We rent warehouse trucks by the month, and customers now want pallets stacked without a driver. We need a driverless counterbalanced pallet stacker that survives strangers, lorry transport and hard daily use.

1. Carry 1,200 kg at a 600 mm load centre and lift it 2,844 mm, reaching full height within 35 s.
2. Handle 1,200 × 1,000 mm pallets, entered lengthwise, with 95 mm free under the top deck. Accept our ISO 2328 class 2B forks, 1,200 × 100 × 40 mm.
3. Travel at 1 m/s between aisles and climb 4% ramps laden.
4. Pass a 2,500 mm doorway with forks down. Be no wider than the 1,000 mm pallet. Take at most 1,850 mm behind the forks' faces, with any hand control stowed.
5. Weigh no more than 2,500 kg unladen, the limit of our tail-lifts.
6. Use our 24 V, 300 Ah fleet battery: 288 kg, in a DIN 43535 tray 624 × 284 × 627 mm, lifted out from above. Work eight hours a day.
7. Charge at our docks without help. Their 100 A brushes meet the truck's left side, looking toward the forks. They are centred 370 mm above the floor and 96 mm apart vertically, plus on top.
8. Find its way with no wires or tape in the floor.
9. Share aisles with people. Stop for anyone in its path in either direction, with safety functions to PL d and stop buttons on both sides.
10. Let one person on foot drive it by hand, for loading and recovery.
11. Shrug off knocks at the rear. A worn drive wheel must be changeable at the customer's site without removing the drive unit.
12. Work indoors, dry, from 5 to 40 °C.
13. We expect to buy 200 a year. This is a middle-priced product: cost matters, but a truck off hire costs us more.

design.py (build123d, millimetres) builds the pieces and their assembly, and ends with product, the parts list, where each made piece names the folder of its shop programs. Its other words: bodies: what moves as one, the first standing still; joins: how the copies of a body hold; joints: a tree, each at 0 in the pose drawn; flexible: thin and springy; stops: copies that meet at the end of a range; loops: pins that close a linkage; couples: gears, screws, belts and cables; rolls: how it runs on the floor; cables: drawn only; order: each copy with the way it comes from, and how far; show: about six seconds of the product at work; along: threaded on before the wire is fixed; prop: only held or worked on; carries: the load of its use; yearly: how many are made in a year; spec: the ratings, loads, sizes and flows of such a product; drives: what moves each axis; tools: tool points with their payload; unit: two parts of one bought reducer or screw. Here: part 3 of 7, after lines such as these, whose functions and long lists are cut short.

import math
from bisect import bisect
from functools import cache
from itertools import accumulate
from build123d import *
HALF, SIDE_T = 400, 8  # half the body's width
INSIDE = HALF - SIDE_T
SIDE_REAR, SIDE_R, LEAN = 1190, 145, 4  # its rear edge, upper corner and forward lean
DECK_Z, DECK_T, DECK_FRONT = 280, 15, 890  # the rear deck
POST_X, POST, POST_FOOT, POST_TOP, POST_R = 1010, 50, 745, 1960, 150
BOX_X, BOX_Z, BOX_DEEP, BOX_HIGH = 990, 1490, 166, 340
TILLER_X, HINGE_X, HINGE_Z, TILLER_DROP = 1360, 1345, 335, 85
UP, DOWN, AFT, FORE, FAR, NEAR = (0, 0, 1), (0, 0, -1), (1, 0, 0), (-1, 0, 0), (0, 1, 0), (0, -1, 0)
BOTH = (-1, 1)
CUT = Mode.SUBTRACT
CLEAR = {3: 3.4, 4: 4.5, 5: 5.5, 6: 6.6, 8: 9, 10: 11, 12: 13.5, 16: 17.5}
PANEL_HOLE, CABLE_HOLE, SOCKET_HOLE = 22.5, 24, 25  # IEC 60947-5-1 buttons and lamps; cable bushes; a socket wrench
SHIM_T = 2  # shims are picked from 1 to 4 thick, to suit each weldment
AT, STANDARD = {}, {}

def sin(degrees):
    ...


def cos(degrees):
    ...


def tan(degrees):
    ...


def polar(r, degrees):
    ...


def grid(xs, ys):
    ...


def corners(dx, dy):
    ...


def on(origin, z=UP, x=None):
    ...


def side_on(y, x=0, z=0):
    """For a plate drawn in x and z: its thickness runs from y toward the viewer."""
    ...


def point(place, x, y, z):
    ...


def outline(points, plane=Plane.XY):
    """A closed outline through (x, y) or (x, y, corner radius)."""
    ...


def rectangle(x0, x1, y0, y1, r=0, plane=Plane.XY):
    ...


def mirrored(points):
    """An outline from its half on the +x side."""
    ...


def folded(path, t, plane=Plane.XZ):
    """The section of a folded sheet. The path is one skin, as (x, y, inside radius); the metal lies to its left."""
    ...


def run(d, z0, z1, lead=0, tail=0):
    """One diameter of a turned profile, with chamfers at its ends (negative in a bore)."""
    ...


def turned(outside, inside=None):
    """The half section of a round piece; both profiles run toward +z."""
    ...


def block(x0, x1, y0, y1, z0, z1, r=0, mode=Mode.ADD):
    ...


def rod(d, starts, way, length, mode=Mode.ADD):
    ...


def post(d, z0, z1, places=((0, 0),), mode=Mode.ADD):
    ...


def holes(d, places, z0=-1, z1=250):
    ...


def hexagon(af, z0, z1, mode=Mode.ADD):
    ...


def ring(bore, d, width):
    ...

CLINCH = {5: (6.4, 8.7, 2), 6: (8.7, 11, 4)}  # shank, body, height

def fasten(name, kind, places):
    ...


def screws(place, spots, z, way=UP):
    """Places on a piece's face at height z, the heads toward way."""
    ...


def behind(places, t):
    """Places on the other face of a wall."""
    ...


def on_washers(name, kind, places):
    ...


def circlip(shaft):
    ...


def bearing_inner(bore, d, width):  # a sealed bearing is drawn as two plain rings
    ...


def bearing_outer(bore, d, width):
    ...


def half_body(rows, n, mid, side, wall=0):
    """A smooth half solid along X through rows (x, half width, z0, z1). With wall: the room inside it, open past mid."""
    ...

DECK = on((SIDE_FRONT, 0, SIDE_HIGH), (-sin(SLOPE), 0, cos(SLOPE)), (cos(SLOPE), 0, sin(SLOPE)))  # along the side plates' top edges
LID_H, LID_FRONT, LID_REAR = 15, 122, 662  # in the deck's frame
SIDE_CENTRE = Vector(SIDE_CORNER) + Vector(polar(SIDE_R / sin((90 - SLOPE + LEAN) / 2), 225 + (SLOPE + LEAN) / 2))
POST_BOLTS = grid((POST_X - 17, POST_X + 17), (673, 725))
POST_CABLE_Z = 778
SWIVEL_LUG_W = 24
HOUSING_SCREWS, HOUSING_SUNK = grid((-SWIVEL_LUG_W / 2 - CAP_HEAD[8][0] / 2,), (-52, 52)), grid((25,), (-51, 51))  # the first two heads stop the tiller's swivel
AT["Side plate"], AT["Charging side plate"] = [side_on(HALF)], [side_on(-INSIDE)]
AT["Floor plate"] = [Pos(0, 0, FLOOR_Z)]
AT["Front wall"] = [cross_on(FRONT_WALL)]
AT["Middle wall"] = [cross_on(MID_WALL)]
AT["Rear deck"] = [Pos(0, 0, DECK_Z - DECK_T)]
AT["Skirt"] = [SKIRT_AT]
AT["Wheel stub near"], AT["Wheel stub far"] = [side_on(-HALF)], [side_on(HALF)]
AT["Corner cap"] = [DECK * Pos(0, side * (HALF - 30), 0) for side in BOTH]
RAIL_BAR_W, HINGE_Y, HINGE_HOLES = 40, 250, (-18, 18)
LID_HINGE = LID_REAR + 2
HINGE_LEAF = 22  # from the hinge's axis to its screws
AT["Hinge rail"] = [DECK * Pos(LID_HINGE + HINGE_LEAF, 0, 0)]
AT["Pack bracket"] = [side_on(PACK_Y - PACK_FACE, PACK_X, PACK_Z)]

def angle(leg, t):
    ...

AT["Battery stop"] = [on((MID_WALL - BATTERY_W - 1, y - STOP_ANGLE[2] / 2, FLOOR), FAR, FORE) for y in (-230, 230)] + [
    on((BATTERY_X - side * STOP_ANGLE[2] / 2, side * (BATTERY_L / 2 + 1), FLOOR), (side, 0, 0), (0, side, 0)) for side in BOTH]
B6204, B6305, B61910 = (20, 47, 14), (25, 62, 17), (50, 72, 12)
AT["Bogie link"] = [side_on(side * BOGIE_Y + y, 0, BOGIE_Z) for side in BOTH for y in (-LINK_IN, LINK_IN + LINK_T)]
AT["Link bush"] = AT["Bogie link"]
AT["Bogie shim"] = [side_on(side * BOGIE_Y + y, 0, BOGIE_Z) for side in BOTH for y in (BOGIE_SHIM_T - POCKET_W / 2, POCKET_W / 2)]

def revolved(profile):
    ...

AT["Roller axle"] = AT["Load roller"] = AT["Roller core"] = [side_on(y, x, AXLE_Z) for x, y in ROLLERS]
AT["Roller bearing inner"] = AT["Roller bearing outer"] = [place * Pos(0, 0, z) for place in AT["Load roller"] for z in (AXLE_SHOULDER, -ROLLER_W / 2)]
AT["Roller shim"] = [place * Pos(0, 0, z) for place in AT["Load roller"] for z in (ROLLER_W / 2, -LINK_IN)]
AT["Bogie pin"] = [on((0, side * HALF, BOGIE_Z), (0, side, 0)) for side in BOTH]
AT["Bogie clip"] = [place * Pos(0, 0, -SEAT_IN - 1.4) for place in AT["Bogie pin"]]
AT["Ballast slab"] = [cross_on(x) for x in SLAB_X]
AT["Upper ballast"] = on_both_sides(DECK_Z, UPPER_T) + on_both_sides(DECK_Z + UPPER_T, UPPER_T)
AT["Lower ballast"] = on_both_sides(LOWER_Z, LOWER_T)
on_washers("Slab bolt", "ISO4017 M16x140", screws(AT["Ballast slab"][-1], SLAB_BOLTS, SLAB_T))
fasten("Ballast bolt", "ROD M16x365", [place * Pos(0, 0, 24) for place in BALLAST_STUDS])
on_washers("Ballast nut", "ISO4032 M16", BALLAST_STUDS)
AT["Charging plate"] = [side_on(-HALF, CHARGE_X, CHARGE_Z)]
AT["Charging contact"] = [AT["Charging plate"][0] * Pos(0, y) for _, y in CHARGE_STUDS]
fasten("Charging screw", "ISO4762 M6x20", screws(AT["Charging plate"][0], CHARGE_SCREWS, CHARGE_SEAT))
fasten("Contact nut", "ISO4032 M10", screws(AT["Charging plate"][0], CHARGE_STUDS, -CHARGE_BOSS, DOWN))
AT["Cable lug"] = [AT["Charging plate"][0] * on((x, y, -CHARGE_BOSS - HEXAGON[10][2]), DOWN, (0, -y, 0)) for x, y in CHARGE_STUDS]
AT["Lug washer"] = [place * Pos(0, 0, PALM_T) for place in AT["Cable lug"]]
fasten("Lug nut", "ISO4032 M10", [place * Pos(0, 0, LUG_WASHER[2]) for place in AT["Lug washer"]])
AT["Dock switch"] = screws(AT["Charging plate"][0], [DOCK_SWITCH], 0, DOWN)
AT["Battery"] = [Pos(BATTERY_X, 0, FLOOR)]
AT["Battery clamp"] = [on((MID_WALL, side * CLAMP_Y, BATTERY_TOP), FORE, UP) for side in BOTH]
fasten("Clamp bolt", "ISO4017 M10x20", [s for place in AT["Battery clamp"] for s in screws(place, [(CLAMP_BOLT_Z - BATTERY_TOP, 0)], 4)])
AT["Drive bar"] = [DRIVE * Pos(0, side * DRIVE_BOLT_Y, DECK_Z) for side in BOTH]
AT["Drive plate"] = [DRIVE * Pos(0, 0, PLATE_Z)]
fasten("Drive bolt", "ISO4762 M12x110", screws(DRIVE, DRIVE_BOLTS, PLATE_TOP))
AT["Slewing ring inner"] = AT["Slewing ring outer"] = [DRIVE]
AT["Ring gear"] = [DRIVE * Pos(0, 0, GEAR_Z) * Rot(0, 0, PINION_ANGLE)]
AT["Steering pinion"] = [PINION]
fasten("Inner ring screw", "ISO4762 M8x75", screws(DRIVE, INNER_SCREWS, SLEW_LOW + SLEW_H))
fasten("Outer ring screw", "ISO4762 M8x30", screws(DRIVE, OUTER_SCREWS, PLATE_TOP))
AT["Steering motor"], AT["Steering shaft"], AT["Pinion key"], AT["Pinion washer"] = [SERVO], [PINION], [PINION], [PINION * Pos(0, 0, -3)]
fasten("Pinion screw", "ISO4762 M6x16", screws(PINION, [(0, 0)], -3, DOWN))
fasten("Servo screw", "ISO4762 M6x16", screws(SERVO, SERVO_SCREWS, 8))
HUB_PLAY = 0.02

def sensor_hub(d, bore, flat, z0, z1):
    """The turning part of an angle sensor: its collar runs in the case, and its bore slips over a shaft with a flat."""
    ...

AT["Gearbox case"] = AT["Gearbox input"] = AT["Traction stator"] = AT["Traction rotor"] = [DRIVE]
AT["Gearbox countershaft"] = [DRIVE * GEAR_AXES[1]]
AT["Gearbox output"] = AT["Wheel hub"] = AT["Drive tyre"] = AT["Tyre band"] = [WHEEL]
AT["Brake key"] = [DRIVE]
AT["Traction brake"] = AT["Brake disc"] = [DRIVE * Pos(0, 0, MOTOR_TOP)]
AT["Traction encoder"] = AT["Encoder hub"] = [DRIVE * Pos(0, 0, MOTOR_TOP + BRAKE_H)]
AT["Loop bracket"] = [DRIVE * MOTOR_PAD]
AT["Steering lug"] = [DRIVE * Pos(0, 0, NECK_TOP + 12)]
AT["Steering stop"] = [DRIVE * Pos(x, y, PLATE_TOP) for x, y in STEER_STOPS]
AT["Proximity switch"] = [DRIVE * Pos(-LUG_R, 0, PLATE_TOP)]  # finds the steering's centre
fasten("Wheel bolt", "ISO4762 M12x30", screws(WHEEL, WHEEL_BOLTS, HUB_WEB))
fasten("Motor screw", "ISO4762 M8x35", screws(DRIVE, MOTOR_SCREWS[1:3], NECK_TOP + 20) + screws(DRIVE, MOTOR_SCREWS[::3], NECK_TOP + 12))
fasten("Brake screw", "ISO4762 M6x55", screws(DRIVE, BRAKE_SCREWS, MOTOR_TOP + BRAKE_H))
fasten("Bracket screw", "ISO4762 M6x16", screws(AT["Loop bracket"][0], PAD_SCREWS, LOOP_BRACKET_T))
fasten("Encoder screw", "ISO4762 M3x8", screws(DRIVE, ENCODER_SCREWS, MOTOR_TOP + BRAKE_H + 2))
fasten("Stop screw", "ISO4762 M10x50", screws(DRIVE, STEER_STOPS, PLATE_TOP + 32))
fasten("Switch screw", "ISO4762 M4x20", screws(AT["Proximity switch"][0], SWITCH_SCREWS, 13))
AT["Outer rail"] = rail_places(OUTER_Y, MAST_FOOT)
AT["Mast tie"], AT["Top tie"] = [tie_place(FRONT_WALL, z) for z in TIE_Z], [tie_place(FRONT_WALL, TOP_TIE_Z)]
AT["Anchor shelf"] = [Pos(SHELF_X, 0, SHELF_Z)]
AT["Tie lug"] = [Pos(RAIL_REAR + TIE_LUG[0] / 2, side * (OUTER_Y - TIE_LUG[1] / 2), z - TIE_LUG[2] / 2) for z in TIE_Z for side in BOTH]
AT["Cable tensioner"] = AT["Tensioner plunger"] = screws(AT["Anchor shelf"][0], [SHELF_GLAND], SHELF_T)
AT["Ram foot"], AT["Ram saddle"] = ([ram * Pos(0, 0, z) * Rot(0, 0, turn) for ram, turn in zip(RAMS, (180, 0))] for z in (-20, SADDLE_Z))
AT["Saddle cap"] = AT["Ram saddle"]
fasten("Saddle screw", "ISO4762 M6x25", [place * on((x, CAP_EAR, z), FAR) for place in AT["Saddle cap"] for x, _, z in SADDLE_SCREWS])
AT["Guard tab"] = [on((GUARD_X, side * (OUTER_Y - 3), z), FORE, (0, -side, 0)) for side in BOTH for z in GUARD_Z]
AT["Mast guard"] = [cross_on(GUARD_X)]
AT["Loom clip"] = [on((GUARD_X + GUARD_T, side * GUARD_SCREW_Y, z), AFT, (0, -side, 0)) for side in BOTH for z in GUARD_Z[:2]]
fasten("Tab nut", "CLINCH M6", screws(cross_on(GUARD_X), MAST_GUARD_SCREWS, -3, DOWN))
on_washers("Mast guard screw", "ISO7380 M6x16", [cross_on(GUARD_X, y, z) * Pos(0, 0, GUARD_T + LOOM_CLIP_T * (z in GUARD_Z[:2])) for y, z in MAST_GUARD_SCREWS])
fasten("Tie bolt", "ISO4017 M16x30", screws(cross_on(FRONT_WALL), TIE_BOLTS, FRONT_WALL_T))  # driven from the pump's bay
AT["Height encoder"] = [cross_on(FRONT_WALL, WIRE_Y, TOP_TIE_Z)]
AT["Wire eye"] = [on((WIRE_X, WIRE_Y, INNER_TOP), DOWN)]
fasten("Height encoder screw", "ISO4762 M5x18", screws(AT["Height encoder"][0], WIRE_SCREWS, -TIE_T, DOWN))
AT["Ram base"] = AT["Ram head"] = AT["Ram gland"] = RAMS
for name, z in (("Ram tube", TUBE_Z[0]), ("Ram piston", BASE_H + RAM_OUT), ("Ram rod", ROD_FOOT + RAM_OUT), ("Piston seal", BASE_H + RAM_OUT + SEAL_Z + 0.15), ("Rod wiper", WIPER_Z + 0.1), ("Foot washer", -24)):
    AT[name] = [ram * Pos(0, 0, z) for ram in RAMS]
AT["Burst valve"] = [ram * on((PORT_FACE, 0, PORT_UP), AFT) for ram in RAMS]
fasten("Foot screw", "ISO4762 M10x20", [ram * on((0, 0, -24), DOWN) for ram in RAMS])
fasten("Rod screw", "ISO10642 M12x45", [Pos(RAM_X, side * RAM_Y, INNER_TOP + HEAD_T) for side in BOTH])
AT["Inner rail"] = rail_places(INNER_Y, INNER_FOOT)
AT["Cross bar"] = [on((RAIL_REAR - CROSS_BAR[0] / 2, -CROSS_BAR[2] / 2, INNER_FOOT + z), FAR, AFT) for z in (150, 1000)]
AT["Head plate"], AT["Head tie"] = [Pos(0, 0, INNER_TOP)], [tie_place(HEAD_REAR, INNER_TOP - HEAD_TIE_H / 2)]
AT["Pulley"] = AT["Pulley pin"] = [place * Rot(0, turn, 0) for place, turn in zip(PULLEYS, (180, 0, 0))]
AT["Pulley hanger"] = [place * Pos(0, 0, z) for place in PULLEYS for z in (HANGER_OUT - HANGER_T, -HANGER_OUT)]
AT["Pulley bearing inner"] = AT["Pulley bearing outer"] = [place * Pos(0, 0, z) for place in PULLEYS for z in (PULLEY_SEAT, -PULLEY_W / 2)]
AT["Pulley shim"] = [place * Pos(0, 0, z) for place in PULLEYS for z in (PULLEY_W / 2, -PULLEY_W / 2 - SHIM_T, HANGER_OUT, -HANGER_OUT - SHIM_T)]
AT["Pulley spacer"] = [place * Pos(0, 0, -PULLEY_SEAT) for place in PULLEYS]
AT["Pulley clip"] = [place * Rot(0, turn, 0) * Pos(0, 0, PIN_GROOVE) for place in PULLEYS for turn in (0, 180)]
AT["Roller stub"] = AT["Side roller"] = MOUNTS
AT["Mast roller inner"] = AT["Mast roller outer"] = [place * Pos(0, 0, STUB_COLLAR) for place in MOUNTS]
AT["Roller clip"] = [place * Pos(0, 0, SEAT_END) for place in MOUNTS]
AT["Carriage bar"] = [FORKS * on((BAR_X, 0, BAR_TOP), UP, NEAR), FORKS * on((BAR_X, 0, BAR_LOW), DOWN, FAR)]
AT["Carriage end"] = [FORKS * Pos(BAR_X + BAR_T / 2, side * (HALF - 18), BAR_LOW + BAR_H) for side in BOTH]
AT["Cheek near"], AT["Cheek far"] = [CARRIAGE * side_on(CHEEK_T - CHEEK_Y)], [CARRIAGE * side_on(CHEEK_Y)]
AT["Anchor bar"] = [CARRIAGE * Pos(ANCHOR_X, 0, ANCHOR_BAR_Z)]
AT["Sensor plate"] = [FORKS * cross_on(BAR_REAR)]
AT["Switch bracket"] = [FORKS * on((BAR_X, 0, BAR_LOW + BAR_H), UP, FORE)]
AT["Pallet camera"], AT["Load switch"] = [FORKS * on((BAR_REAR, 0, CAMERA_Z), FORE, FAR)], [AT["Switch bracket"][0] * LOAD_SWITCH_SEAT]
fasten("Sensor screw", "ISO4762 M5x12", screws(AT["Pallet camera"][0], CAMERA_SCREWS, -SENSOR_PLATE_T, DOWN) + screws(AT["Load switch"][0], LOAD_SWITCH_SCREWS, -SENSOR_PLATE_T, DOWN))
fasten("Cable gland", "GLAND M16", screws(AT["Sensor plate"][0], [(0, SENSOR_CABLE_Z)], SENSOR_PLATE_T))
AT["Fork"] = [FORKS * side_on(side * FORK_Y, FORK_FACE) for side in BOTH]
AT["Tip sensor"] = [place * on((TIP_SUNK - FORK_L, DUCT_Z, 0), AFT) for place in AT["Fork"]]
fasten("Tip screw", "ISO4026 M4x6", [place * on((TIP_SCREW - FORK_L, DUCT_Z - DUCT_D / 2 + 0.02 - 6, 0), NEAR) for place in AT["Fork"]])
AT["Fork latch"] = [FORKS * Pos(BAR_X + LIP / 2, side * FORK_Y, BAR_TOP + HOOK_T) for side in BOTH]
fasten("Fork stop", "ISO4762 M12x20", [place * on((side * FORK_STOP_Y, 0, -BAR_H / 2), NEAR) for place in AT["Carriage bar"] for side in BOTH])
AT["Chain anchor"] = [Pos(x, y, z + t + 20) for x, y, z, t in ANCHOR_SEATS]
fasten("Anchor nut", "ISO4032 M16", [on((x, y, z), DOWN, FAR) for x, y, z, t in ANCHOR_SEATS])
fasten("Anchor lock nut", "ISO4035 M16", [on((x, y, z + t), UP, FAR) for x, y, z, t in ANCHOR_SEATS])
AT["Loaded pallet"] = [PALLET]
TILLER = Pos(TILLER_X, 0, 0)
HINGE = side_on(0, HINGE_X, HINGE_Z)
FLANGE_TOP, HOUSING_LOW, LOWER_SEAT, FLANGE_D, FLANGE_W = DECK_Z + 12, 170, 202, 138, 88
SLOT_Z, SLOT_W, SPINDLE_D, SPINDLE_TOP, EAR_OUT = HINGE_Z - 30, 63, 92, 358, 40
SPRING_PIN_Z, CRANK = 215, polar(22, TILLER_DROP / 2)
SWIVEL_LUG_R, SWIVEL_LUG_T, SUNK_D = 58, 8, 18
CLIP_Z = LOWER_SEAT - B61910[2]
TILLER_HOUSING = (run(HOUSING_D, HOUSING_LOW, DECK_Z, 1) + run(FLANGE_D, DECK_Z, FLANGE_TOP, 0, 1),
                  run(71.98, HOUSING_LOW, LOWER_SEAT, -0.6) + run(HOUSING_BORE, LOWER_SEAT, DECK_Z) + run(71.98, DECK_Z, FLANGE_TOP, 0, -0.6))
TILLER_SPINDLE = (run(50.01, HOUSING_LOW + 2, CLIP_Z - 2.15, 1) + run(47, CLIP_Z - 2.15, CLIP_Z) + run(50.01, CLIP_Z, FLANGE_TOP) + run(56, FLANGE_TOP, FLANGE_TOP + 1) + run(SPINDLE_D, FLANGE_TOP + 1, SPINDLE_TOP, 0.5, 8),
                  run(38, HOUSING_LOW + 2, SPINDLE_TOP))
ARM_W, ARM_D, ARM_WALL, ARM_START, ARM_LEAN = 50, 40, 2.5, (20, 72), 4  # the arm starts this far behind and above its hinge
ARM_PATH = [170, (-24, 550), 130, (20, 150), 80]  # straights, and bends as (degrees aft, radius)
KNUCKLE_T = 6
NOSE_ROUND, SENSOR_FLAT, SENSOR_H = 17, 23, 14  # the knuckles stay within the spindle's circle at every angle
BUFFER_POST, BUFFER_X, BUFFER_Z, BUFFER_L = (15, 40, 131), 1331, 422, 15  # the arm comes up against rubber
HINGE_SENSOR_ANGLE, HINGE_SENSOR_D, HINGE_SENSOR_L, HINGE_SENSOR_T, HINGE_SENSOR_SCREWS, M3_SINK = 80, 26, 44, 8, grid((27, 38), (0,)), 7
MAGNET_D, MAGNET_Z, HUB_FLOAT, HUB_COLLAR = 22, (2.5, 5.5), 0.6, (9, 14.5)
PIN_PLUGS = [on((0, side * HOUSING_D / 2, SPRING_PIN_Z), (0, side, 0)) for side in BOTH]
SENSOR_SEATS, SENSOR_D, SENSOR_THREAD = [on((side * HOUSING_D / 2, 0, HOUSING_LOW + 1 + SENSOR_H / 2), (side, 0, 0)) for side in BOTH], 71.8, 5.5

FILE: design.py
@cache
def make_tiller_housing():
    with BuildPart() as part:
        add(revolved(TILLER_HOUSING))
        block(-FLANGE_W / 2, FLANGE_W / 2, -70, 70, 0, 400, mode=Mode.INTERSECT)
        holes(CLEAR[8], HOUSING_SCREWS, DECK_Z, FLANGE_TOP)
        with Locations(*[(x, y, FLANGE_TOP) for x, y in HOUSING_SUNK]):
            CounterSinkHole(CLEAR[8] / 2, SUNK_D / 2, FLANGE_TOP - DECK_Z, 90)
        with Locations(*PIN_PLUGS):
            Hole(5, 10)
        with Locations(*SENSOR_SEATS):
            CounterSinkHole(CLEAR[3] / 2, M3_SINK / 2, 6, 90)
    return part.part


@cache
def make_tiller_spindle():
    with BuildPart() as part:
        add(revolved(TILLER_SPINDLE))
        block(-50, 50, -SLOT_W / 2, SLOT_W / 2, SLOT_Z, 400, mode=CUT)
        for side in BOTH:
            block(-50, 50, side * EAR_OUT, side * 50, HINGE_Z - 16, 400, mode=CUT)
        rod(16, [(HINGE_X - TILLER_X, -50, HINGE_Z)], FAR, 100, CUT)
        rod(8, [(0, -30, SPRING_PIN_Z)], FAR, 60, CUT)
        block(SENSOR_FLAT, 30, -30, 30, HOUSING_LOW, HOUSING_LOW + SENSOR_H + 2, mode=CUT)  # turns the angle sensor
    return part.part


@cache
def make_swivel_lug():
    with BuildPart() as part:
        block(0, SWIVEL_LUG_R, -SWIVEL_LUG_W / 2, SWIVEL_LUG_W / 2, 0, SWIVEL_LUG_T)
        holes(SPINDLE_D, [(0, 0)])
    return part.part


def make_tiller_bearing_inner():
    return bearing_inner(*B61910)


@cache
def make_tiller_bearing_outer():
    return bearing_outer(*B61910)


@cache
def make_spindle_clip():
    return circlip(50)


@cache
def make_tiller_sensor():
    room = sensor_hub(56.1, 0, 0, 0, SENSOR_H)
    with BuildPart() as part:
        post(SENSOR_D, 0, SENSOR_H)
        add(room, mode=CUT)
        for side in BOTH:
            rod(3, [(side * SENSOR_D / 2, 0, SENSOR_H / 2)], (-side, 0, 0), SENSOR_THREAD, CUT)
    return part.part


@cache
def make_tiller_sensor_hub():
    return sensor_hub(56, 50, SENSOR_FLAT, 1, SENSOR_H - 1)


@cache
def make_tiller_knuckle():
    """Its back rests on the slot's floor when the arm is down."""
    floor, nose = SLOT_Z - HINGE_Z, NOSE_ROUND
    back = lambda w: ((w * cos(TILLER_DROP) - floor) / sin(TILLER_DROP), w)
    with BuildPart() as part:
        extrude(outline([(-nose, -nose, nose - 1), (19, -nose, 12), back(5), back(55), (36, 72), (40, 130, 8), (8, 130, 8), (2, 72, 30), (-nose, 12, 20)]), KNUCKLE_T)
        holes(16, [(0, 0)])
        holes(8, [CRANK])
        with Locations(*[(*polar(r, HINGE_SENSOR_ANGLE), KNUCKLE_T) for r, _ in HINGE_SENSOR_SCREWS]):
            CounterSinkHole(CLEAR[3] / 2, M3_SINK / 2, KNUCKLE_T + 1, 90)
    return part.part


@cache
def make_buffer_post():
    thick, wide, high = BUFFER_POST
    with BuildPart() as part:
        block(-thick / 2, thick / 2, -wide / 2, wide / 2, 0, high)
        rod(6, [(-thick / 2, 0, BUFFER_Z - SLOT_Z)], AFT, thick, CUT)
    return part.part


def make_tiller_buffer():
    return revolved((run(6, -10, 0, 0.6) + run(20, 0, BUFFER_L - 8) + [(4, BUFFER_L)], None))


def magnet_profile(play=0):
    low, high, neck = MAGNET_Z[0] - play, MAGNET_Z[1] + play, MAGNET_D - 3 + 2 * play
    return run(neck, 1 - 2 * play, low) + run(MAGNET_D + 2 * play, low, high) + run(neck, high, HUB_COLLAR[0])


@cache
def make_hinge_sensor():
    with BuildPart() as part:
        post(HINGE_SENSOR_D, 0, HINGE_SENSOR_T)
        block(0, HINGE_SENSOR_L, -6, 6, 0, HINGE_SENSOR_T, 1.5)
        revolve(turned(magnet_profile(HUB_FLOAT)), Axis.Z, mode=CUT)
        holes(3, HINGE_SENSOR_SCREWS)
    return part.part


HUB_SCREW_AT = (HINGE_SENSOR_D / 2, 0, sum(HUB_COLLAR) / 2)


@cache
def make_hinge_sensor_hub():
    with BuildPart() as part:
        revolve(turned(magnet_profile() + run(HINGE_SENSOR_D, *HUB_COLLAR), run(16 + HUB_PLAY, 1, HUB_COLLAR[1], -0.5, -0.5)), Axis.Z)
        rod(3, [HUB_SCREW_AT], FORE, 6, CUT)
    return part.part


def arm_edges():
    """The arm's centre line in x and z, from its lower end."""
    here, heading, edges = Vector(0, 0, 0), ARM_LEAN, []
    way = lambda degrees: Vector(sin(degrees), 0, cos(degrees))
    for step in ARM_PATH:
        if isinstance(step, tuple):
            turn, radius = step
            chord = lambda a: way(heading + a / 2) * 2 * radius * abs(sin(a / 2))
            edges.append(Edge.make_three_point_arc(here, here + chord(turn / 2), here + chord(turn)))
            heading += turn
        else:
            edges.append(Edge.make_line(here, here + way(heading) * step))
        here = edges[-1] @ 1
    return edges


ARM = Pos(HINGE_X + ARM_START[0], 0, HINGE_Z + ARM_START[1])
ARM_END, HEAD_SOCKET, HEAD_SCREWS = arm_edges()[-1] @ 1, 76, (28, 58)
HEAD = ARM * on(ARM_END - Vector(0, 0, HEAD_SOCKET), FORE, UP)  # x up the head, z toward the mast


def tube_section(w, h, wall, r, plane):
    with BuildSketch(plane) as sketch:
        RectangleRounded(w, h, r)
        RectangleRounded(w - 2 * wall, h - 2 * wall, r - wall, mode=CUT)
    return sketch.sketch


@cache
def make_tiller_arm():
    with BuildPart() as part:
        sweep(tube_section(ARM_D, ARM_W, ARM_WALL, 5, Plane.XY.rotated((0, ARM_LEAN, 0))), Wire(arm_edges()))
        rod(CLEAR[6], [ARM_END + Vector(ARM_D / 2, 0, x - HEAD_SOCKET) for x in HEAD_SCREWS], FORE, ARM_WALL + 1, CUT)
    return part.part


NUT_PLATE_T = 6


@cache
def make_nut_plate():  # inside the arm's end
    with BuildPart() as part:
        block(HEAD_SCREWS[0] - 12, HEAD_SOCKET, -10, 10, 0, NUT_PLATE_T)
        holes(6, grid(HEAD_SCREWS, (0,)))
    return part.part


HINGE_PIN = (run(15.96, -EAR_OUT - 3.5, -EAR_OUT - 1.3, 0.6) + run(15.2, -EAR_OUT - 1.3, -EAR_OUT - 0.2) + run(15.96, -EAR_OUT - 0.2, EAR_OUT - 8.5) + run(16.04, EAR_OUT - 8, EAR_OUT)
             + run(22, EAR_OUT, EAR_OUT + 3, 0, 0.8), None)
SPRING_TOP = Vector(HINGE_X + CRANK[0], 0, HINGE_Z + CRANK[1])
SPRING_FOOT = Vector(TILLER_X, 0, SPRING_PIN_Z)
SPRING_L, SPRING_BODY = (SPRING_TOP - SPRING_FOOT).length, 92
SPRING = on(SPRING_FOOT, SPRING_TOP - SPRING_FOOT, FAR)


def make_hinge_pin():
    return revolved(HINGE_PIN)


@cache
def make_hinge_clip():
    return circlip(16)


def make_spring_pin():
    return revolved((run(8.015, -30, 30, 0.6, 0.6), None))


def make_crank_spacer():
    return ring(8.2, 10, 19.5)


def make_spring_spacer():
    return ring(8.2, 10, 13)


def spring_eye(z, width=10):
    rod(16, [(-width / 2, 0, z)], AFT, width)
    rod(8.1, [(-6, 0, z)], AFT, 12, CUT)


@cache
def make_gas_spring_tube():
    with BuildPart() as part:
        revolve(turned(run(10, 5, 12) + run(22, 12, SPRING_BODY, 2, 2)), Axis.Z)
        holes(10.1, [(0, 0)], 16)
        spring_eye(0)
    return part.part


@cache
def make_gas_spring_rod():
    with BuildPart() as part:
        post(9.99, SPRING_BODY - 40, SPRING_L - 5)
        spring_eye(SPRING_L)
    return part.part


POD = [(0, 39, -27, 36), (20, 41, -28, 41), (45, 43, -29, 49), (70, 45, -30, 59), (95, 47, -30, 66), (120, 48, -30, 67), (145, 47, -30, 63), (165, 45, -29, 56), (182, 40, -26, 46)]  # x, half width, back, front
POD_FULL, POD_MID, POD_WALL, POD_FACE = (3, 5), 24, 3.5, 60
COVER_SCREWS = grid((22, 160), (-32, 32))
HEAD_BUTTONS, THUMB_X, THUMB_Y, THUMB_BOSS, GRIP_Z = [(122, 0), (98, -15), (98, 15)], 128, 50, 12, 4


@cache
def make_tiller_head():
    with BuildPart() as room:
        add(half_body(POD, POD_FULL, POD_MID, -1, POD_WALL))
        block(0, HEAD_SOCKET + 4, -ARM_W / 2 - 4, ARM_W / 2 + 4, -40, 40, mode=CUT)  # the arm's socket
        for x, y in COVER_SCREWS:
            block(x - 5, x + 5, math.copysign(abs(y) - 5, y), math.copysign(60, y), -40, 40, mode=CUT)
    grips = [Wire(FilletPolyline((166, side * 36, GRIP_Z), (166, side * 170, GRIP_Z), (78, side * 160, GRIP_Z), (48, side * 32, GRIP_Z), radius=36).edges()) for side in BOTH]
    with BuildPart() as part:
        add(half_body(POD, POD_FULL, POD_MID, -1))
        for grip in grips:
            add(Solid.sweep(Face(Wire.make_circle(14, Plane(grip @ 0, z_dir=grip % 0))), grip))
        add(room.part, mode=CUT)
        for grip in grips:
            add(Solid.sweep(Face(Wire.make_circle(14 - POD_WALL, Plane(grip @ 0.03, z_dir=grip % 0.03))), grip.trim(0.03, 1)), mode=CUT)
        rod(30, [(THUMB_X, side * (THUMB_Y - THUMB_BOSS / 2) - THUMB_BOSS / 2, GRIP_Z) for side in BOTH], FAR, THUMB_BOSS)
        extrude(rectangle(-ARM_W / 2 - 0.3, ARM_W / 2 + 0.3, -ARM_D / 2, ARM_D / 2 + 0.5, 4.5, Plane.YZ.offset(-1)), HEAD_SOCKET + 1, dir=AFT, mode=CUT)
        rod(26, [(0, 0, 0)], AFT, HEAD_SOCKET + 10, CUT)  # cable way
        rod(16.4, [(THUMB_X, -60, GRIP_Z)], FAR, 120, CUT)
        rod(16.4, [(170, 0, GRIP_Z)], AFT, 20, CUT)
        holes(CLEAR[6], grid(HEAD_SCREWS, (0,)), -40, 0)
        holes(13, grid(HEAD_SCREWS, (0,)), -40, -25)
        holes(2.7, COVER_SCREWS, POD_MID - 15, POD_MID)
    return part.part


@cache
def make_tiller_cover():
    with BuildPart() as room:
        add(half_body(POD, POD_FULL, POD_MID, 1, POD_WALL))
        block(0, 200, -60, 60, POD_FACE - POD_WALL, 80, mode=CUT)
        for x, y in COVER_SCREWS:
            block(x - 6, x + 6, math.copysign(abs(y) - 6, y), math.copysign(60, y), 0, 80, mode=CUT)
    with BuildPart() as part:
        add(half_body(POD, POD_FULL, POD_MID, 1))
        block(0, 200, -60, 60, POD_FACE, 80, mode=CUT)
        add(room.part, mode=CUT)
        holes(3.9, COVER_SCREWS, 0)
        holes(7.2, COVER_SCREWS, POD_MID + 4)
        holes(12.4, HEAD_BUTTONS, 40)
    return part.part


def make_head_button():
    return revolved((run(12, -18, 0) + run(16, 0, 2) + run(11, 2, 4.5, 0, 1), None))


def make_button_nut():
    return ring(12, 17, 3)


def make_switch_nut():
    return ring(16, 22, 4)


@cache
def make_thumb_switch():
    with BuildPart() as part:
        post(16, -28, 0)
        post(26, 0, 8)
        extrude(outline([(-16, 0, 12), (0, 34, 6), (16, 0, 12), (0, -30, 6)], Plane.XY.offset(8)), 22)
    return part.part


@cache
def make_belly_switch():
    with BuildPart() as part:
        post(16, -22, 0)
        block(-22, 18, -30, 30, 0, 12, 12)
        fillet(part.faces().sort_by(Axis.Z)[-1].edges(), 7)
    return part.part


AT["Tiller housing"] = AT["Tiller spindle"] = [TILLER]
AT["Tiller bearing inner"] = AT["Tiller bearing outer"] = [TILLER * Pos(0, 0, z) for z in (DECK_Z, CLIP_Z)]
AT["Spindle clip"] = [TILLER * Pos(0, 0, CLIP_Z - 2)]
AT["Tiller sensor"] = AT["Tiller sensor hub"] = [TILLER * Pos(0, 0, HOUSING_LOW + 1)]
AT["Tiller knuckle"] = [HINGE * Pos(0, 0, z) for z in (ARM_W / 2, -ARM_W / 2 - KNUCKLE_T)]
AT["Tiller arm"], AT["Hinge pin"], AT["Hinge clip"] = [ARM], [HINGE], [HINGE * Pos(0, 0, -EAR_OUT - 1.2)]
AT["Gas spring tube"] = AT["Gas spring rod"] = [SPRING]
AT["Tiller head"] = AT["Tiller cover"] = [HEAD]
AT["Head button"] = screws(HEAD, HEAD_BUTTONS, POD_FACE)  # horn, lift, lower
AT["Thumb switch"] = [HEAD * on((THUMB_X, side * THUMB_Y, GRIP_Z), (0, side, 0), AFT) for side in BOTH]
AT["Belly switch"] = [HEAD * on((POD[-1][0], 0, GRIP_Z), AFT, UP)]
AT["Button nut"] = behind(AT["Head button"], POD_WALL)
AT["Switch nut"] = behind(AT["Thumb switch"], THUMB_BOSS) + behind(AT["Belly switch"], POD_WALL)
fasten("Housing screw", "ISO4762 M8x25", screws(TILLER, HOUSING_SCREWS, FLANGE_TOP))
fasten("Flange screw", "ISO10642 M8x25", screws(TILLER, HOUSING_SUNK, FLANGE_TOP))
AT["Swivel lug"], AT["Nut plate"] = [TILLER * Pos(0, 0, FLANGE_TOP + 1.5)], [HEAD * Pos(0, 0, ARM_WALL - ARM_D / 2)]
AT["Spring pin"] = [side_on(0, TILLER_X, SPRING_PIN_Z), HINGE * Pos(*CRANK)]  # captive: one between the housing's plugs, one between the spindle's ears
AT["Spring spacer"], AT["Crank spacer"] = ([pin * Rot(turn, 0, 0) * Pos(0, 0, 5.2) for turn in (0, 180)] for pin in AT["Spring pin"])
AT["Buffer post"] = [Pos(BUFFER_X - BUFFER_POST[0] / 2, 0, SLOT_Z)]
AT["Tiller buffer"] = [on((BUFFER_X, 0, BUFFER_Z), AFT)]
AT["Hinge sensor"], AT["Hinge sensor hub"] = ([AT["Tiller knuckle"][0] * Rot(0, 0, turn) * Rot(180, 0, 0)] for turn in (HINGE_SENSOR_ANGLE, 0))
M3_SUNK = M3_SINK / 2 - 1.12 * 3  # how far a head lies under its countersink's rim
fasten("Hinge sensor screw", "ISO10642 M3x12", screws(AT["Hinge sensor"][0], HINGE_SENSOR_SCREWS, M3_SUNK - KNUCKLE_T, DOWN))
fasten("Hub screw", "ISO4026 M3x5", [AT["Hinge sensor hub"][0] * on(HUB_SCREW_AT, AFT) * Pos(0, 0, -HUB_PLAY)])
fasten("Tiller sensor screw", "ISO10642 M3x8", [TILLER * place * Pos(0, 0, -M3_SUNK) for place in SENSOR_SEATS])
fasten("Pin plug", "ISO4026 M10x8", [TILLER * place * Pos(0, 0, -0.5) for place in PIN_PLUGS])
on_washers("Head screw", "ISO7380 M6x16", screws(HEAD, grid(HEAD_SCREWS, (0,)), -25, DOWN))
fasten("Cover screw", "TAPPING 3.5x16", screws(HEAD, COVER_SCREWS, POD_MID + 4))

# ---------------------------------------------------------------- hood and console
HOOD_FRONT, HOOD_T, HOOD_SHEET, HOOD_DRAFT = 1040, 2.7, 5, 3

CROWN_X, CROWN_Z, CROWN_R = SIDE_CENTRE.X, 605, 271  # the hood's round back
HOOD_FLAT = 225  # half the width of its flat middle
HOOD_SCREW_Y, HOOD_SCREW_UP = 150, (130, 290)
HOOD_SCREWS = grid((-HOOD_SCREW_Y, HOOD_SCREW_Y), HOOD_SCREW_UP)
KEY_ANGLE = 70
HOOD_AT = Pos(HOOD_FRONT, 0, DECK_Z)
HOOD_BACK = on((CROWN_X + CROWN_R / cos(LEAN) + (CROWN_Z - DECK_Z) * tan(LEAN), 0, DECK_Z), (cos(LEAN), 0, sin(LEAN)), FAR)  # x across, y up the back
KEY_AT = on((CROWN_X + CROWN_R * cos(KEY_ANGLE), 0, CROWN_Z + CROWN_R * sin(KEY_ANGLE)), (cos(KEY_ANGLE), 0, sin(KEY_ANGLE)))


def hood_form(wall=0):
    """The untrimmed hood as a solid: elliptic shoulders join the side plates' edges to the crown. With wall: the room inside."""
    def profile(z, r):
        end = Vector(CROWN_X, z) + Vector(polar(r, LEAN))
        return [(CROWN_X, z + r), (CROWN_X + r * tan(45 - LEAN / 2), z + r), (end.X, end.Y), (end.X + (end.Y - DECK_Z + 20) * tan(LEAN), DECK_Z - 20)]

    def row(points, side, y=None):
        return [Vector(x - HOOD_FRONT, side * (y or INSIDE - 1 - wall - (x - HOOD_FRONT) * tan(HOOD_DRAFT)), z - DECK_Z) for x, z in points]

    edge, crown = profile(SIDE_CENTRE.Y, SIDE_R - 6), profile(CROWN_Z, CROWN_R - wall)
    strips = [([row(edge, s), row(crown, s), row(crown, s, HOOD_FLAT)], (1, cos(45), 1)) for s in BOTH] + [([row(crown, s, HOOD_FLAT) for s in BOTH], (1, 1))]
    faces = [Face.make_bezier_surface([r[span] for r in rows], [[a * b for b in along] for a in across])
             for rows, across in strips for span, along in ((slice(0, 3), (1, cos(45 - LEAN / 2), 1)), (slice(2, 4), (1, 1)))]
    for side in BOTH:
        a, b, c, d, heel = row([*edge, (CROWN_X, DECK_Z - 20)], side)
        faces.append(Face(Wire([Edge.make_bezier(a, b, c, weights=[1, cos(45 - LEAN / 2), 1]), Edge.make_line(c, d), Edge.make_line(d, heel), Edge.make_line(heel, a)])))
    across = Edge.make_line(*[row([(CROWN_X, DECK_Z - 20)], side)[0] for side in BOTH])
    edges = [e for face in faces for e in face.edges()]
    front = [e for e in edges if all(abs((e @ u).X + HOOD_FRONT - CROWN_X) < 0.001 for u in (0, 1))]
    foot = [e for e in edges if all(abs((e @ u).Z + 20) < 0.001 for u in (0, 1))]
    return Solid(Shell(faces + [Face(Wire([*rim, across])) for rim in (front, foot)])).fix()


@cache
def make_hood():
    with BuildPart() as part:
        add(hood_form())
        block(0, 400, -HALF, HALF, RIM_GAP, 700, mode=Mode.INTERSECT)
        add(hood_form(HOOD_T), mode=CUT)
        for place in screws(HOOD_AT.inverse() * HOOD_BACK, HOOD_SCREWS, 3):
            rod(CLEAR[6], [place.position], -Plane(place).z_dir, 10, CUT)
        key = Plane(HOOD_AT.inverse() * KEY_AT)
        rod(PANEL_HOLE, [key.origin + key.z_dir * 3], -key.z_dir, 10, CUT)
    return part.part


AT["Hood"] = [HOOD_AT]
CONSOLE_FRONT, CONSOLE_REAR, CONSOLE_H, CONSOLE_WELL, CONSOLE_T, CONSOLE_SHEET = 709, 960, 32, 24, 2.15, 2.5
RIM_GAP = 0.4  # the sawn rims of hood and console stand clear of the steel
CONSOLE_AT = DECK * Pos((CONSOLE_FRONT + CONSOLE_REAR) / 2, 0, 0)
CONSOLE_SCREWS = corners(130, 520)
ISOLATOR_AT, GAUGE_AT, MODE_AT = (21, 130), (-35, -20), (-35, -170)


def console_form(wall=0, low=0):
    """The console as a solid, with its sunk well. With wall: the room inside."""
    def slab(length, width, r, z0, z1, run, lean):
        """Sides that lean in by lean along x and by run across y, from z = 0 to the top."""
        def cut(z):
            x, y = length / 2 - lean * z / CONSOLE_H - wall * math.hypot(1, lean / CONSOLE_H), width / 2 - run * z / CONSOLE_H - wall * math.hypot(1, run / CONSOLE_H)
            return rectangle(-x, x, -y, y, r - wall, Plane.XY.offset(z))
        return [cut(z0), cut(z1)]

    with BuildPart() as part:
        loft(slab(CONSOLE_REAR - CONSOLE_FRONT, 2 * HALF, 22, low, CONSOLE_H - wall, 40, 6), ruled=True)
        fillet(part.faces().sort_by(Axis.Z)[-1].edges(), 12 - wall)
        grow = wall * (1 / sin(45) - 1)
        extrude(rectangle(-88 - grow, 88 + grow, -290 - grow, 290 + grow, 20 + grow, Plane.XY.offset(CONSOLE_WELL - wall)), 12, taper=-45, mode=CUT)
        fillet(part.faces().filter_by(Plane.XY).sort_by(Axis.Z)[1].edges(), 4 + wall)
        fillet(part.faces().sort_by(Axis.Z)[-1].inner_wires()[0].edges(), 8 - wall)
    return part.part


@cache
def make_console():
    with BuildPart() as part:
        add(console_form(low=RIM_GAP))
        add(console_form(CONSOLE_T, -2), mode=CUT)
        block(-200, 200, 1.5 - HALF, HALF - 1.5, 0, CONSOLE_H, mode=Mode.INTERSECT)  # the rim is sawn blunt
        holes(CLEAR[6], CONSOLE_SCREWS)
        holes(PANEL_HOLE, [ISOLATOR_AT, GAUGE_AT, MODE_AT])
    return part.part


AT["Console"] = [CONSOLE_AT]

TRAY_TOP, TRAY_T, TRAY_FRONT, TRAY_REAR = -2, 4, 755, 945
TRAY_HALF = INSIDE - SHIM_T
TRAY = DECK * on((0, 0, TRAY_TOP), DOWN, AFT)
SPACER_H = CONSOLE_WELL - CONSOLE_T - TRAY_TOP
CONSOLE_SPACER = (run(14, 0, SPACER_H, 0.4, 0.4), run(CLEAR[6], 0, SPACER_H))
STAY_ANGLE, STAY_SCREW = (30, 3, 320), 17
# The isolator's flange is screwed to a bridge in the tray, which takes the blow on its knob and the pull of its cables
ISOLATOR_L, ISOLATOR_W, ISOLATOR_FLANGE_T, ISOLATOR_SCREWS, BRIDGE_W = 60, 72, 4, grid((0,), (-52, 52)), 140


@cache
def make_console_tray():  # ties the side plates together at the post's feet
    inside = lambda x, z: point(TRAY.inverse(), x, 0, z)
    middle, heel = (CONSOLE_FRONT + CONSOLE_REAR) / 2, inside(HOOD_FRONT - 2, 662)
    seat_x, seat_y = middle + ISOLATOR_AT[0], -ISOLATOR_AT[1]
    with BuildPart() as part:
        extrude(folded([(-TRAY_HALF, 200), (-TRAY_HALF, 0, 5), (TRAY_HALF, 0, 5), (TRAY_HALF, 200)], TRAY_T, Plane.YZ.offset(TRAY_FRONT)), TRAY_REAR - TRAY_FRONT, dir=AFT)
        extrude(outline([(TRAY_FRONT, -1), (TRAY_REAR, -1), (TRAY_REAR, 62), (heel.X, heel.Z, 6), (850, heel.Z, 20), (TRAY_FRONT, 30)], Plane.XZ), HALF, both=True, mode=Mode.INTERSECT)
        rod(CLEAR[8], [inside(x, z) + Vector(0, -HALF, 0) for x, z in POST_BOLTS], FAR, 2 * HALF, CUT)
        rod(CABLE_HOLE, [inside(POST_X, POST_CABLE_Z) + Vector(0, -HALF, 0)], FAR, 2 * HALF, CUT)
        for side in BOTH:
            block(middle - 52, middle + 52, seat_y + side * BRIDGE_W / 2, side * 330, -1, 10, 10, CUT)
        block(seat_x - ISOLATOR_L / 2 - 1, seat_x + ISOLATOR_L / 2 + 1, seat_y - ISOLATOR_W / 2 - 1, seat_y + ISOLATOR_W / 2 + 1, -1, 10, 7, CUT)
        holes(CLINCH[6][0], [(middle + x, y) for x, y in CONSOLE_SCREWS] + [(seat_x + x, seat_y + y) for x, y in ISOLATOR_SCREWS])
    return part.part


def make_console_spacer():
    return revolved(CONSOLE_SPACER)


@cache
def make_hood_stay():
    leg, wall, length = STAY_ANGLE
    with BuildPart() as part:
        extrude(angle(leg, wall), length)
        split(bisect_by=Plane.XY.rotated((LEAN, 0, 0)))
        rod(CLINCH[6][0], [(STAY_SCREW, -1, up - HOOD_T * tan(LEAN)) for up in HOOD_SCREW_UP], FAR, wall + 2, CUT)
    return part.part


def panel_stem(length):
    """The M22 x 1.5 stem of a button or lamp, behind the panel's face."""
    return run(22, -length, 0, 1)


def make_panel_nut():
    return ring(22, 30, 6)


def make_key_switch():
    return revolved((panel_stem(45) + run(38, 0, 8, 0, 2) + run(24, 8, 16, 0, 2), None))


def make_battery_gauge():
    return revolved((panel_stem(40) + run(52, 0, 7, 0, 2), None))


def make_isolator_knob():
    return revolved((panel_stem(22) + run(36, 0, 5) + run(18, 5, 14) + run(50, 14, 28, 3, 6), None))


@cache
def make_isolator():
    with BuildPart() as part:
        post(34, -12, 0)
        block(-ISOLATOR_L / 2, ISOLATOR_L / 2, -ISOLATOR_W / 2, ISOLATOR_W / 2, -85, -12, 6)
        block(-ISOLATOR_L / 2, ISOLATOR_L / 2, -62, 62, -SPACER_H, ISOLATOR_FLANGE_T - SPACER_H, 6)
        post(14, -99, -85, grid((0,), (-20, 20)))
        holes(22, [(0, 0)], -24, 1)
        holes(CLEAR[6], ISOLATOR_SCREWS, -SPACER_H)
    return part.part


AT["Console tray"] = [TRAY]
AT["Console spacer"] = screws(CONSOLE_AT, CONSOLE_SCREWS, TRAY_TOP)
AT["Hood stay"] = [HOOD_BACK * on((side * HOOD_SCREW_Y - STAY_SCREW, HOOD_T * tan(LEAN), -HOOD_T), FAR, AFT) for side in BOTH]
AT["Key switch"] = [KEY_AT, *screws(CONSOLE_AT, [MODE_AT], CONSOLE_WELL)]  # on and off; manual or automatic
AT["Battery gauge"], AT["Isolator knob"] = (screws(CONSOLE_AT, [spot], CONSOLE_WELL) for spot in (GAUGE_AT, ISOLATOR_AT))
AT["Isolator"] = screws(CONSOLE_AT, [ISOLATOR_AT], CONSOLE_WELL - CONSOLE_T)
fasten("Tray nut", "CLINCH M6", screws(CONSOLE_AT, CONSOLE_SCREWS, TRAY_TOP - TRAY_T, DOWN) + screws(AT["Isolator"][0], ISOLATOR_SCREWS, -SPACER_H - TRAY_T, DOWN))
fasten("Isolator screw", "ISO7380 M6x16", screws(AT["Isolator"][0], ISOLATOR_SCREWS, ISOLATOR_FLANGE_T - SPACER_H))
fasten("Stay nut", "CLINCH M6", screws(HOOD_BACK, HOOD_SCREWS, -HOOD_T - STAY_ANGLE[1], DOWN))
on_washers("Console screw", "ISO7380 M6x40", screws(CONSOLE_AT, CONSOLE_SCREWS, CONSOLE_WELL))
on_washers("Hood screw", "ISO7380 M6x12", screws(HOOD_BACK, HOOD_SCREWS, 0))

# ---------------------------------------------------------------- lid and screen
SHEET_T, LID_OPEN, HINGE_H, LEAF_T = 2, 106, 7, 3  # open, the lid leans 3 degrees aft and the battery lifts straight out
LID = DECK * on((0, 0, LID_H), DOWN, AFT)
LATCH_S, CAM_H = 150, -16.7
PULL_AT, PULL_W, PULL_L, PULL_SCREWS = (180, -200), 40, 100, grid((0,), (-60, 60))  # a flush finger pull
SCREEN_S, SCREEN_Y, SCREEN_L, SCREEN_H, SCREEN_D = 456, 160, 320, 155, 55
SCREEN = DECK * on((SCREEN_S, SCREEN_Y, LID_H + SCREEN_H / 2), NEAR, AFT)
SCREEN_FEET, SCREEN_FOOT_Z, VESA = (-120, 0, 120), 32, corners(75, 75)  # VESA 75
SCREEN_SOCKET, LID_CABLE = (110, -20), (SCREEN_S + 110, SCREEN_Y + 55)
HINGE_SCREWS = [(LID_HINGE + way * HINGE_LEAF, side * HINGE_Y + y) for way in BOTH for side in BOTH for y in HINGE_HOLES]


def pan(x0, x1, y0, y1, deep, both_ends=True):
    """A sheet tray with open corners: flanges along both sides, at x0 and, if both_ends, at x1."""
    t, corner = SHEET_T, 2 * SHEET_T
    end = [(x1, 0, t), (x1, deep)] if both_ends else [(x1, 0)]
    extrude(folded([(x0, deep), (x0, 0, t), *end], t, Plane.XZ.offset(-y0 - corner)), y1 - y0 - 2 * corner, dir=FAR)
    extrude(folded([(y0, deep), (y0, 0, t), (y1, 0, t), (y1, deep)], t, Plane.YZ.offset(x0 + corner)), x1 - x0 - corner * (1 + both_ends), dir=AFT)


@cache
def make_lid():
    with BuildPart() as part:
        pan(LID_FRONT, LID_REAR, -HALF, HALF, LID_H, False)
        holes(CLINCH[6][0], HINGE_SCREWS[:4])
        holes(PANEL_HOLE, [(LATCH_S, 0)])
        s, y = PULL_AT[0], -PULL_AT[1]
        block(s - PULL_W / 2, s + PULL_W / 2, y - PULL_L / 2, y + PULL_L / 2, -1, 5, 6, CUT)
        holes(CLEAR[4], [(s, y + v) for _, v in PULL_SCREWS])
        holes(CLEAR[5], [(SCREEN_S + x, SCREEN_FOOT_Z - SCREEN_Y) for x in SCREEN_FEET])
        holes(CABLE_HOLE, [(LID_CABLE[0], -LID_CABLE[1])])
    return part.part


# The gas strut lies near its dead centre when the lid is shut, balances it at 30 degrees and holds it open
STRUT_FOOT, STRUT_TOP, STRUT_BODY, STRUT_EYE, STRUT_Y, RIB_T, RIB_Y = (312, -88), (554, -8), 205, 9.8, 375, 10, 390
LID_UNDER, LID_BAR, LID_BAR_S = LID_H - SHEET_T, 12, 390
STRUT_ENDS = [point(DECK, s, STRUT_Y, h) for s, h in (STRUT_FOOT, STRUT_TOP)]
STRUT, STRUT_L = on(STRUT_ENDS[0], STRUT_ENDS[1] - STRUT_ENDS[0], FAR), (STRUT_ENDS[1] - STRUT_ENDS[0]).length


@cache
def make_lid_rib():
    s, h = STRUT_TOP
    with BuildPart() as part:
        extrude(outline([(LID_FRONT + 13, 0), (s - 34, 0, 20), (s - 10, h - 11, 8), (s + 10, h - 11, 8), (s + 34, 0, 20), (LID_REAR - 10, 0), (LID_REAR - 10, LID_UNDER), (LID_FRONT + 13, LID_UNDER)]), RIB_T)
        holes(6, [STRUT_TOP])
    return part.part


@cache
def make_lid_bar():
    with BuildPart() as part:
        block(-LID_BAR / 2, LID_BAR / 2, -LID_BAR / 2, LID_BAR / 2, 0, 2 * (RIB_Y - RIB_T))
    return part.part


@cache
def make_strut_pad():
    with BuildPart() as part:
        block(-12, 12, -18, 18, 0, RIB_T, 4)
        holes(6, [(0, 0)])
    return part.part


@cache
def make_lid_strut_tube():
    with BuildPart() as part:
        revolve(turned(run(9, 5, 20) + run(18, 20, STRUT_BODY, 2, 2)), Axis.Z)
        holes(8.1, [(0, 0)], 22)
        spring_eye(0, STRUT_EYE)
    return part.part


@cache
def make_lid_strut_rod():
    with BuildPart() as part:
        post(7.99, 24, STRUT_L - 5)
        spring_eye(STRUT_L, STRUT_EYE)
    return part.part


@cache
def make_strut_screw():
    with BuildPart() as part:
        revolve(turned(run(6, -9, 0, 0.6) + run(7.98, 0, 12) + run(13, 12, 17.5, 0, 0.6)), Axis.Z)
        hexagon(4, 14, 18, CUT)
    return part.part


def hinge_leaf(way, knuckles):
    block(way * 7.5, way * 32, -30, 30, -HINGE_H, LEAF_T - HINGE_H)
    for y0, y1 in knuckles:
        rod(2 * HINGE_H - 0.2, [(0, y0, 0)], FAR, y1 - y0)
        block(0, way * 8, y0, y1, -HINGE_H, LEAF_T - HINGE_H)
    holes(CLEAR[6], grid((way * HINGE_LEAF,), HINGE_HOLES), -10)


@cache
def make_lid_hinge_fixed():
    with BuildPart() as part:
        hinge_leaf(1, [(-30, -10.1), (10.1, 30)])
        rod(6, [(0, -11, 0)], FAR, 22)
    return part.part


@cache
def make_lid_hinge_moving():
    with BuildPart() as part:
        hinge_leaf(-1, [(-10, 10)])
        extrude(rectangle(3, 12, LEAF_T - HINGE_H, 2, 0, Plane.XZ.rotated((0, -LID_OPEN, 0))), 10, both=True)  # its stop
        rod(6.05, [(0, -11, 0)], FAR, 22, CUT)
    return part.part


def make_latch_body():
    return revolved((panel_stem(LID_H - CAM_H - 0.1) + run(29, 0, 4, 0, 1.5), run(14.05, CAM_H - LID_H + 0.1, 1) + run(19, 1, 4)))


@cache
def make_latch_stem():
    low = CAM_H - LID_H
    with BuildPart() as part:
        revolve(turned(run(14, low, 1) + run(18.8, 1, 4)), Axis.Z)
        block(-4, 4, -4, 4, low - 3.8, low)
        extrude(outline(mirrored([(8, 4), (8, 6), (21, 8, 2), (21, 18, 4)]), Plane.XZ), 3, both=True)  # wing
        holes(5, [(0, 0)], low - 4, low + 8)
    return part.part


@cache
def make_latch_cam():
    with BuildPart() as part:
        block(-44, 10, -9, 9, -4, 0, 6)
        block(-4.02, 4.02, -4.02, 4.02, -5, 1, mode=CUT)
    return part.part


@cache
def make_lid_pull():
    x, y = PULL_W / 2 - 0.2, PULL_L / 2 - 0.2
    with BuildPart() as part:
        block(-x - 3, x + 3, -y - 18, y + 18, -10, 0, 6)
        block(-x - 3, x + 3, -y - 3, y + 3, -30, -10, 6)
        block(-x, x, -y, y, 0, SHEET_T, 5.8)
        block(-x, x, -y, y, -27, -3, 4, CUT)
        block(10 - x, x - 2, 3 - y, y - 3, -3, SHEET_T, 4, CUT)  # leaves a lip for the fingers
        holes(4, PULL_SCREWS, -8, 0)
    return part.part


@cache
def make_screen_case():
    with BuildPart() as part:
        pan(-SCREEN_L / 2, SCREEN_L / 2, -SCREEN_H / 2, SCREEN_H / 2, SCREEN_D)
        rod(CLINCH[5][0], [(x, -SCREEN_H / 2, SCREEN_FOOT_Z) for x in SCREEN_FEET], FAR, SHEET_T, CUT)
        holes(CLEAR[4], VESA)
        holes(20, [SCREEN_SOCKET])
    return part.part


@cache
def make_screen():
    with BuildPart() as part:
        block(-154, 154, -69, 69, SHEET_T, SCREEN_D - 3, 5)
        block(-146, 146, -55, 55, SCREEN_D - 4, SCREEN_D, mode=CUT)  # the glass
        post(15, -8, SHEET_T, [SCREEN_SOCKET])
        holes(4, VESA, 0, 12)
    return part.part


AT["Lid"] = [LID]
AT["Lid rib"], AT["Strut pad"] = [DECK * side_on(RIB_Y)], [DECK * side_on(INSIDE, *STRUT_FOOT)]
AT["Lid bar"] = [DECK * on((LID_BAR_S, RIB_T - RIB_Y, LID_UNDER - LID_BAR / 2), FAR, AFT)]
AT["Lid strut tube"] = AT["Lid strut rod"] = [STRUT]
AT["Strut screw"] = [DECK * side_on(y - RIB_T, *end) for y, end in ((INSIDE, STRUT_FOOT), (RIB_Y, STRUT_TOP))]
AT["Lid hinge fixed"] = AT["Lid hinge moving"] = [DECK * Pos(LID_HINGE, side * HINGE_Y, LID_H + HINGE_H) for side in BOTH]
AT["Latch body"] = AT["Latch stem"] = [DECK * Pos(LATCH_S, 0, LID_H)]
AT["Latch cam"] = [DECK * Pos(LATCH_S, 0, CAM_H)]
AT["Lid pull"] = [DECK * Pos(*PULL_AT, LID_UNDER)]
fasten("Pull screw", "ISO7380 M4x8", screws(AT["Lid pull"][0], PULL_SCREWS, SHEET_T))
AT["Screen case"] = AT["Screen"] = [SCREEN]
fasten("Hinge nut", "CLINCH M6", screws(DECK, HINGE_SCREWS[:4], LID_H - SHEET_T, DOWN))
fasten("Hinge screw", "ISO7380 M6x12", screws(DECK, HINGE_SCREWS, LID_H + LEAF_T))
fasten("Cam screw", "ISO7380 M5x10", screws(DECK, [(LATCH_S, 0)], CAM_H - 4, DOWN))
fasten("Screen nut", "CLINCH M5", [SCREEN * on((x, SHEET_T - SCREEN_H / 2, SCREEN_FOOT_Z), FAR) for x in SCREEN_FEET])
fasten("Screen foot screw", "ISO7380 M5x8", [SCREEN * on((x, -SHEET_T - SCREEN_H / 2, SCREEN_FOOT_Z), NEAR) for x in SCREEN_FEET])
fasten("Screen screw", "ISO7380 M4x8", screws(SCREEN, VESA, 0, DOWN))

# ---------------------------------------------------------------- post and navigation scanner
FOOT_T, CHEEK_PLATE_T, POST_WALL = 8, 5, 3
POST_IN = HALF + SHIM_T + FOOT_T
POST_Y = POST_IN + POST / 2
LEG_CABLE_Z, TOP_CABLE_Y, TOP_CABLE_HOLE = 1200, -120, 14
BOX_HALF = POST_IN - CHEEK_PLATE_T - SHIM_T
BOX_SCREWS = grid((65,), (-130, 0, 130))  # aft of the box's front, and above its middle
NAV_Z, NAV_HALF, NAV_SCREWS, NAV_PLATE_T, NAV_BRACKET_T = 2097, 72, corners(50, 70), 8, 4
NAV = Pos(POST_X, 0, NAV_Z)


@cache
def make_post():
    top = POST_TOP - POST / 2
    with BuildPart() as part:
        with BuildLine() as path:
            FilletPolyline((0, -POST_Y, POST_FOOT), (0, -POST_Y, top), (0, POST_Y, top), (0, POST_Y, POST_FOOT), radius=POST_R)
        sweep(tube_section(POST, POST, POST_WALL, 6, Plane((0, -POST_Y, POST_FOOT))), path.wire())
        for side in BOTH:
            rod(CABLE_HOLE, [(0, side * (POST_IN - 1), z) for z in (POST_CABLE_Z, LEG_CABLE_Z)], (0, side, 0), 10, CUT)
        rod(TOP_CABLE_HOLE, [(-POST / 2 - 1, TOP_CABLE_Y, top)], AFT, 10, CUT)
    return part.part


@cache
def make_post_foot():
    with BuildPart() as part:
        extrude(outline(mirrored([(52, 655, 42), (48, 735, 70), (30, 772, 40), (30, 812, 5)])), FOOT_T)
        holes(CLEAR[8], [(x - POST_X, z) for x, z in POST_BOLTS])
        holes(CABLE_HOLE, [(0, POST_CABLE_Z)])
    return part.part


@cache
def make_post_shim():
    with BuildPart() as part:
        block(-26, 26, POST_BOLTS[0][1] - 9, POST_CABLE_Z + 18, 0, SHIM_T, 4)
        holes(CLEAR[8], [(x - POST_X, z) for x, z in POST_BOLTS])
        holes(CABLE_HOLE + 2, [(0, POST_CABLE_Z)])
    return part.part


@cache
def make_box_shim():
    x, y = BOX_SCREWS[-1]
    with BuildPart() as part:
        block(x - 12, x + 12, -y - 12, y + 12, 0, SHIM_T, 4)
        holes(CLEAR[6], BOX_SCREWS)
    return part.part


@cache
def make_post_plug():
    shank = POST / 2 - POST_WALL + 0.1  # 0.2 tight in the tube
    with BuildPart() as part:
        block(-POST / 2, POST / 2, -POST / 2, POST / 2, -4, 0, 6)
        block(-shank, shank, -shank, shank, 0, 12, 3)
    return part.part


@cache
def make_box_cheek():
    low = -BOX_HIGH / 2
    with BuildPart() as part:
        extrude(outline([(5, -low), (5, low - 100), (40, low - 100), (58, low - 20, 60), (78, low, 5), (78, -low, 5)]), CHEEK_PLATE_T)
        holes(CLEAR[6], BOX_SCREWS)
    return part.part
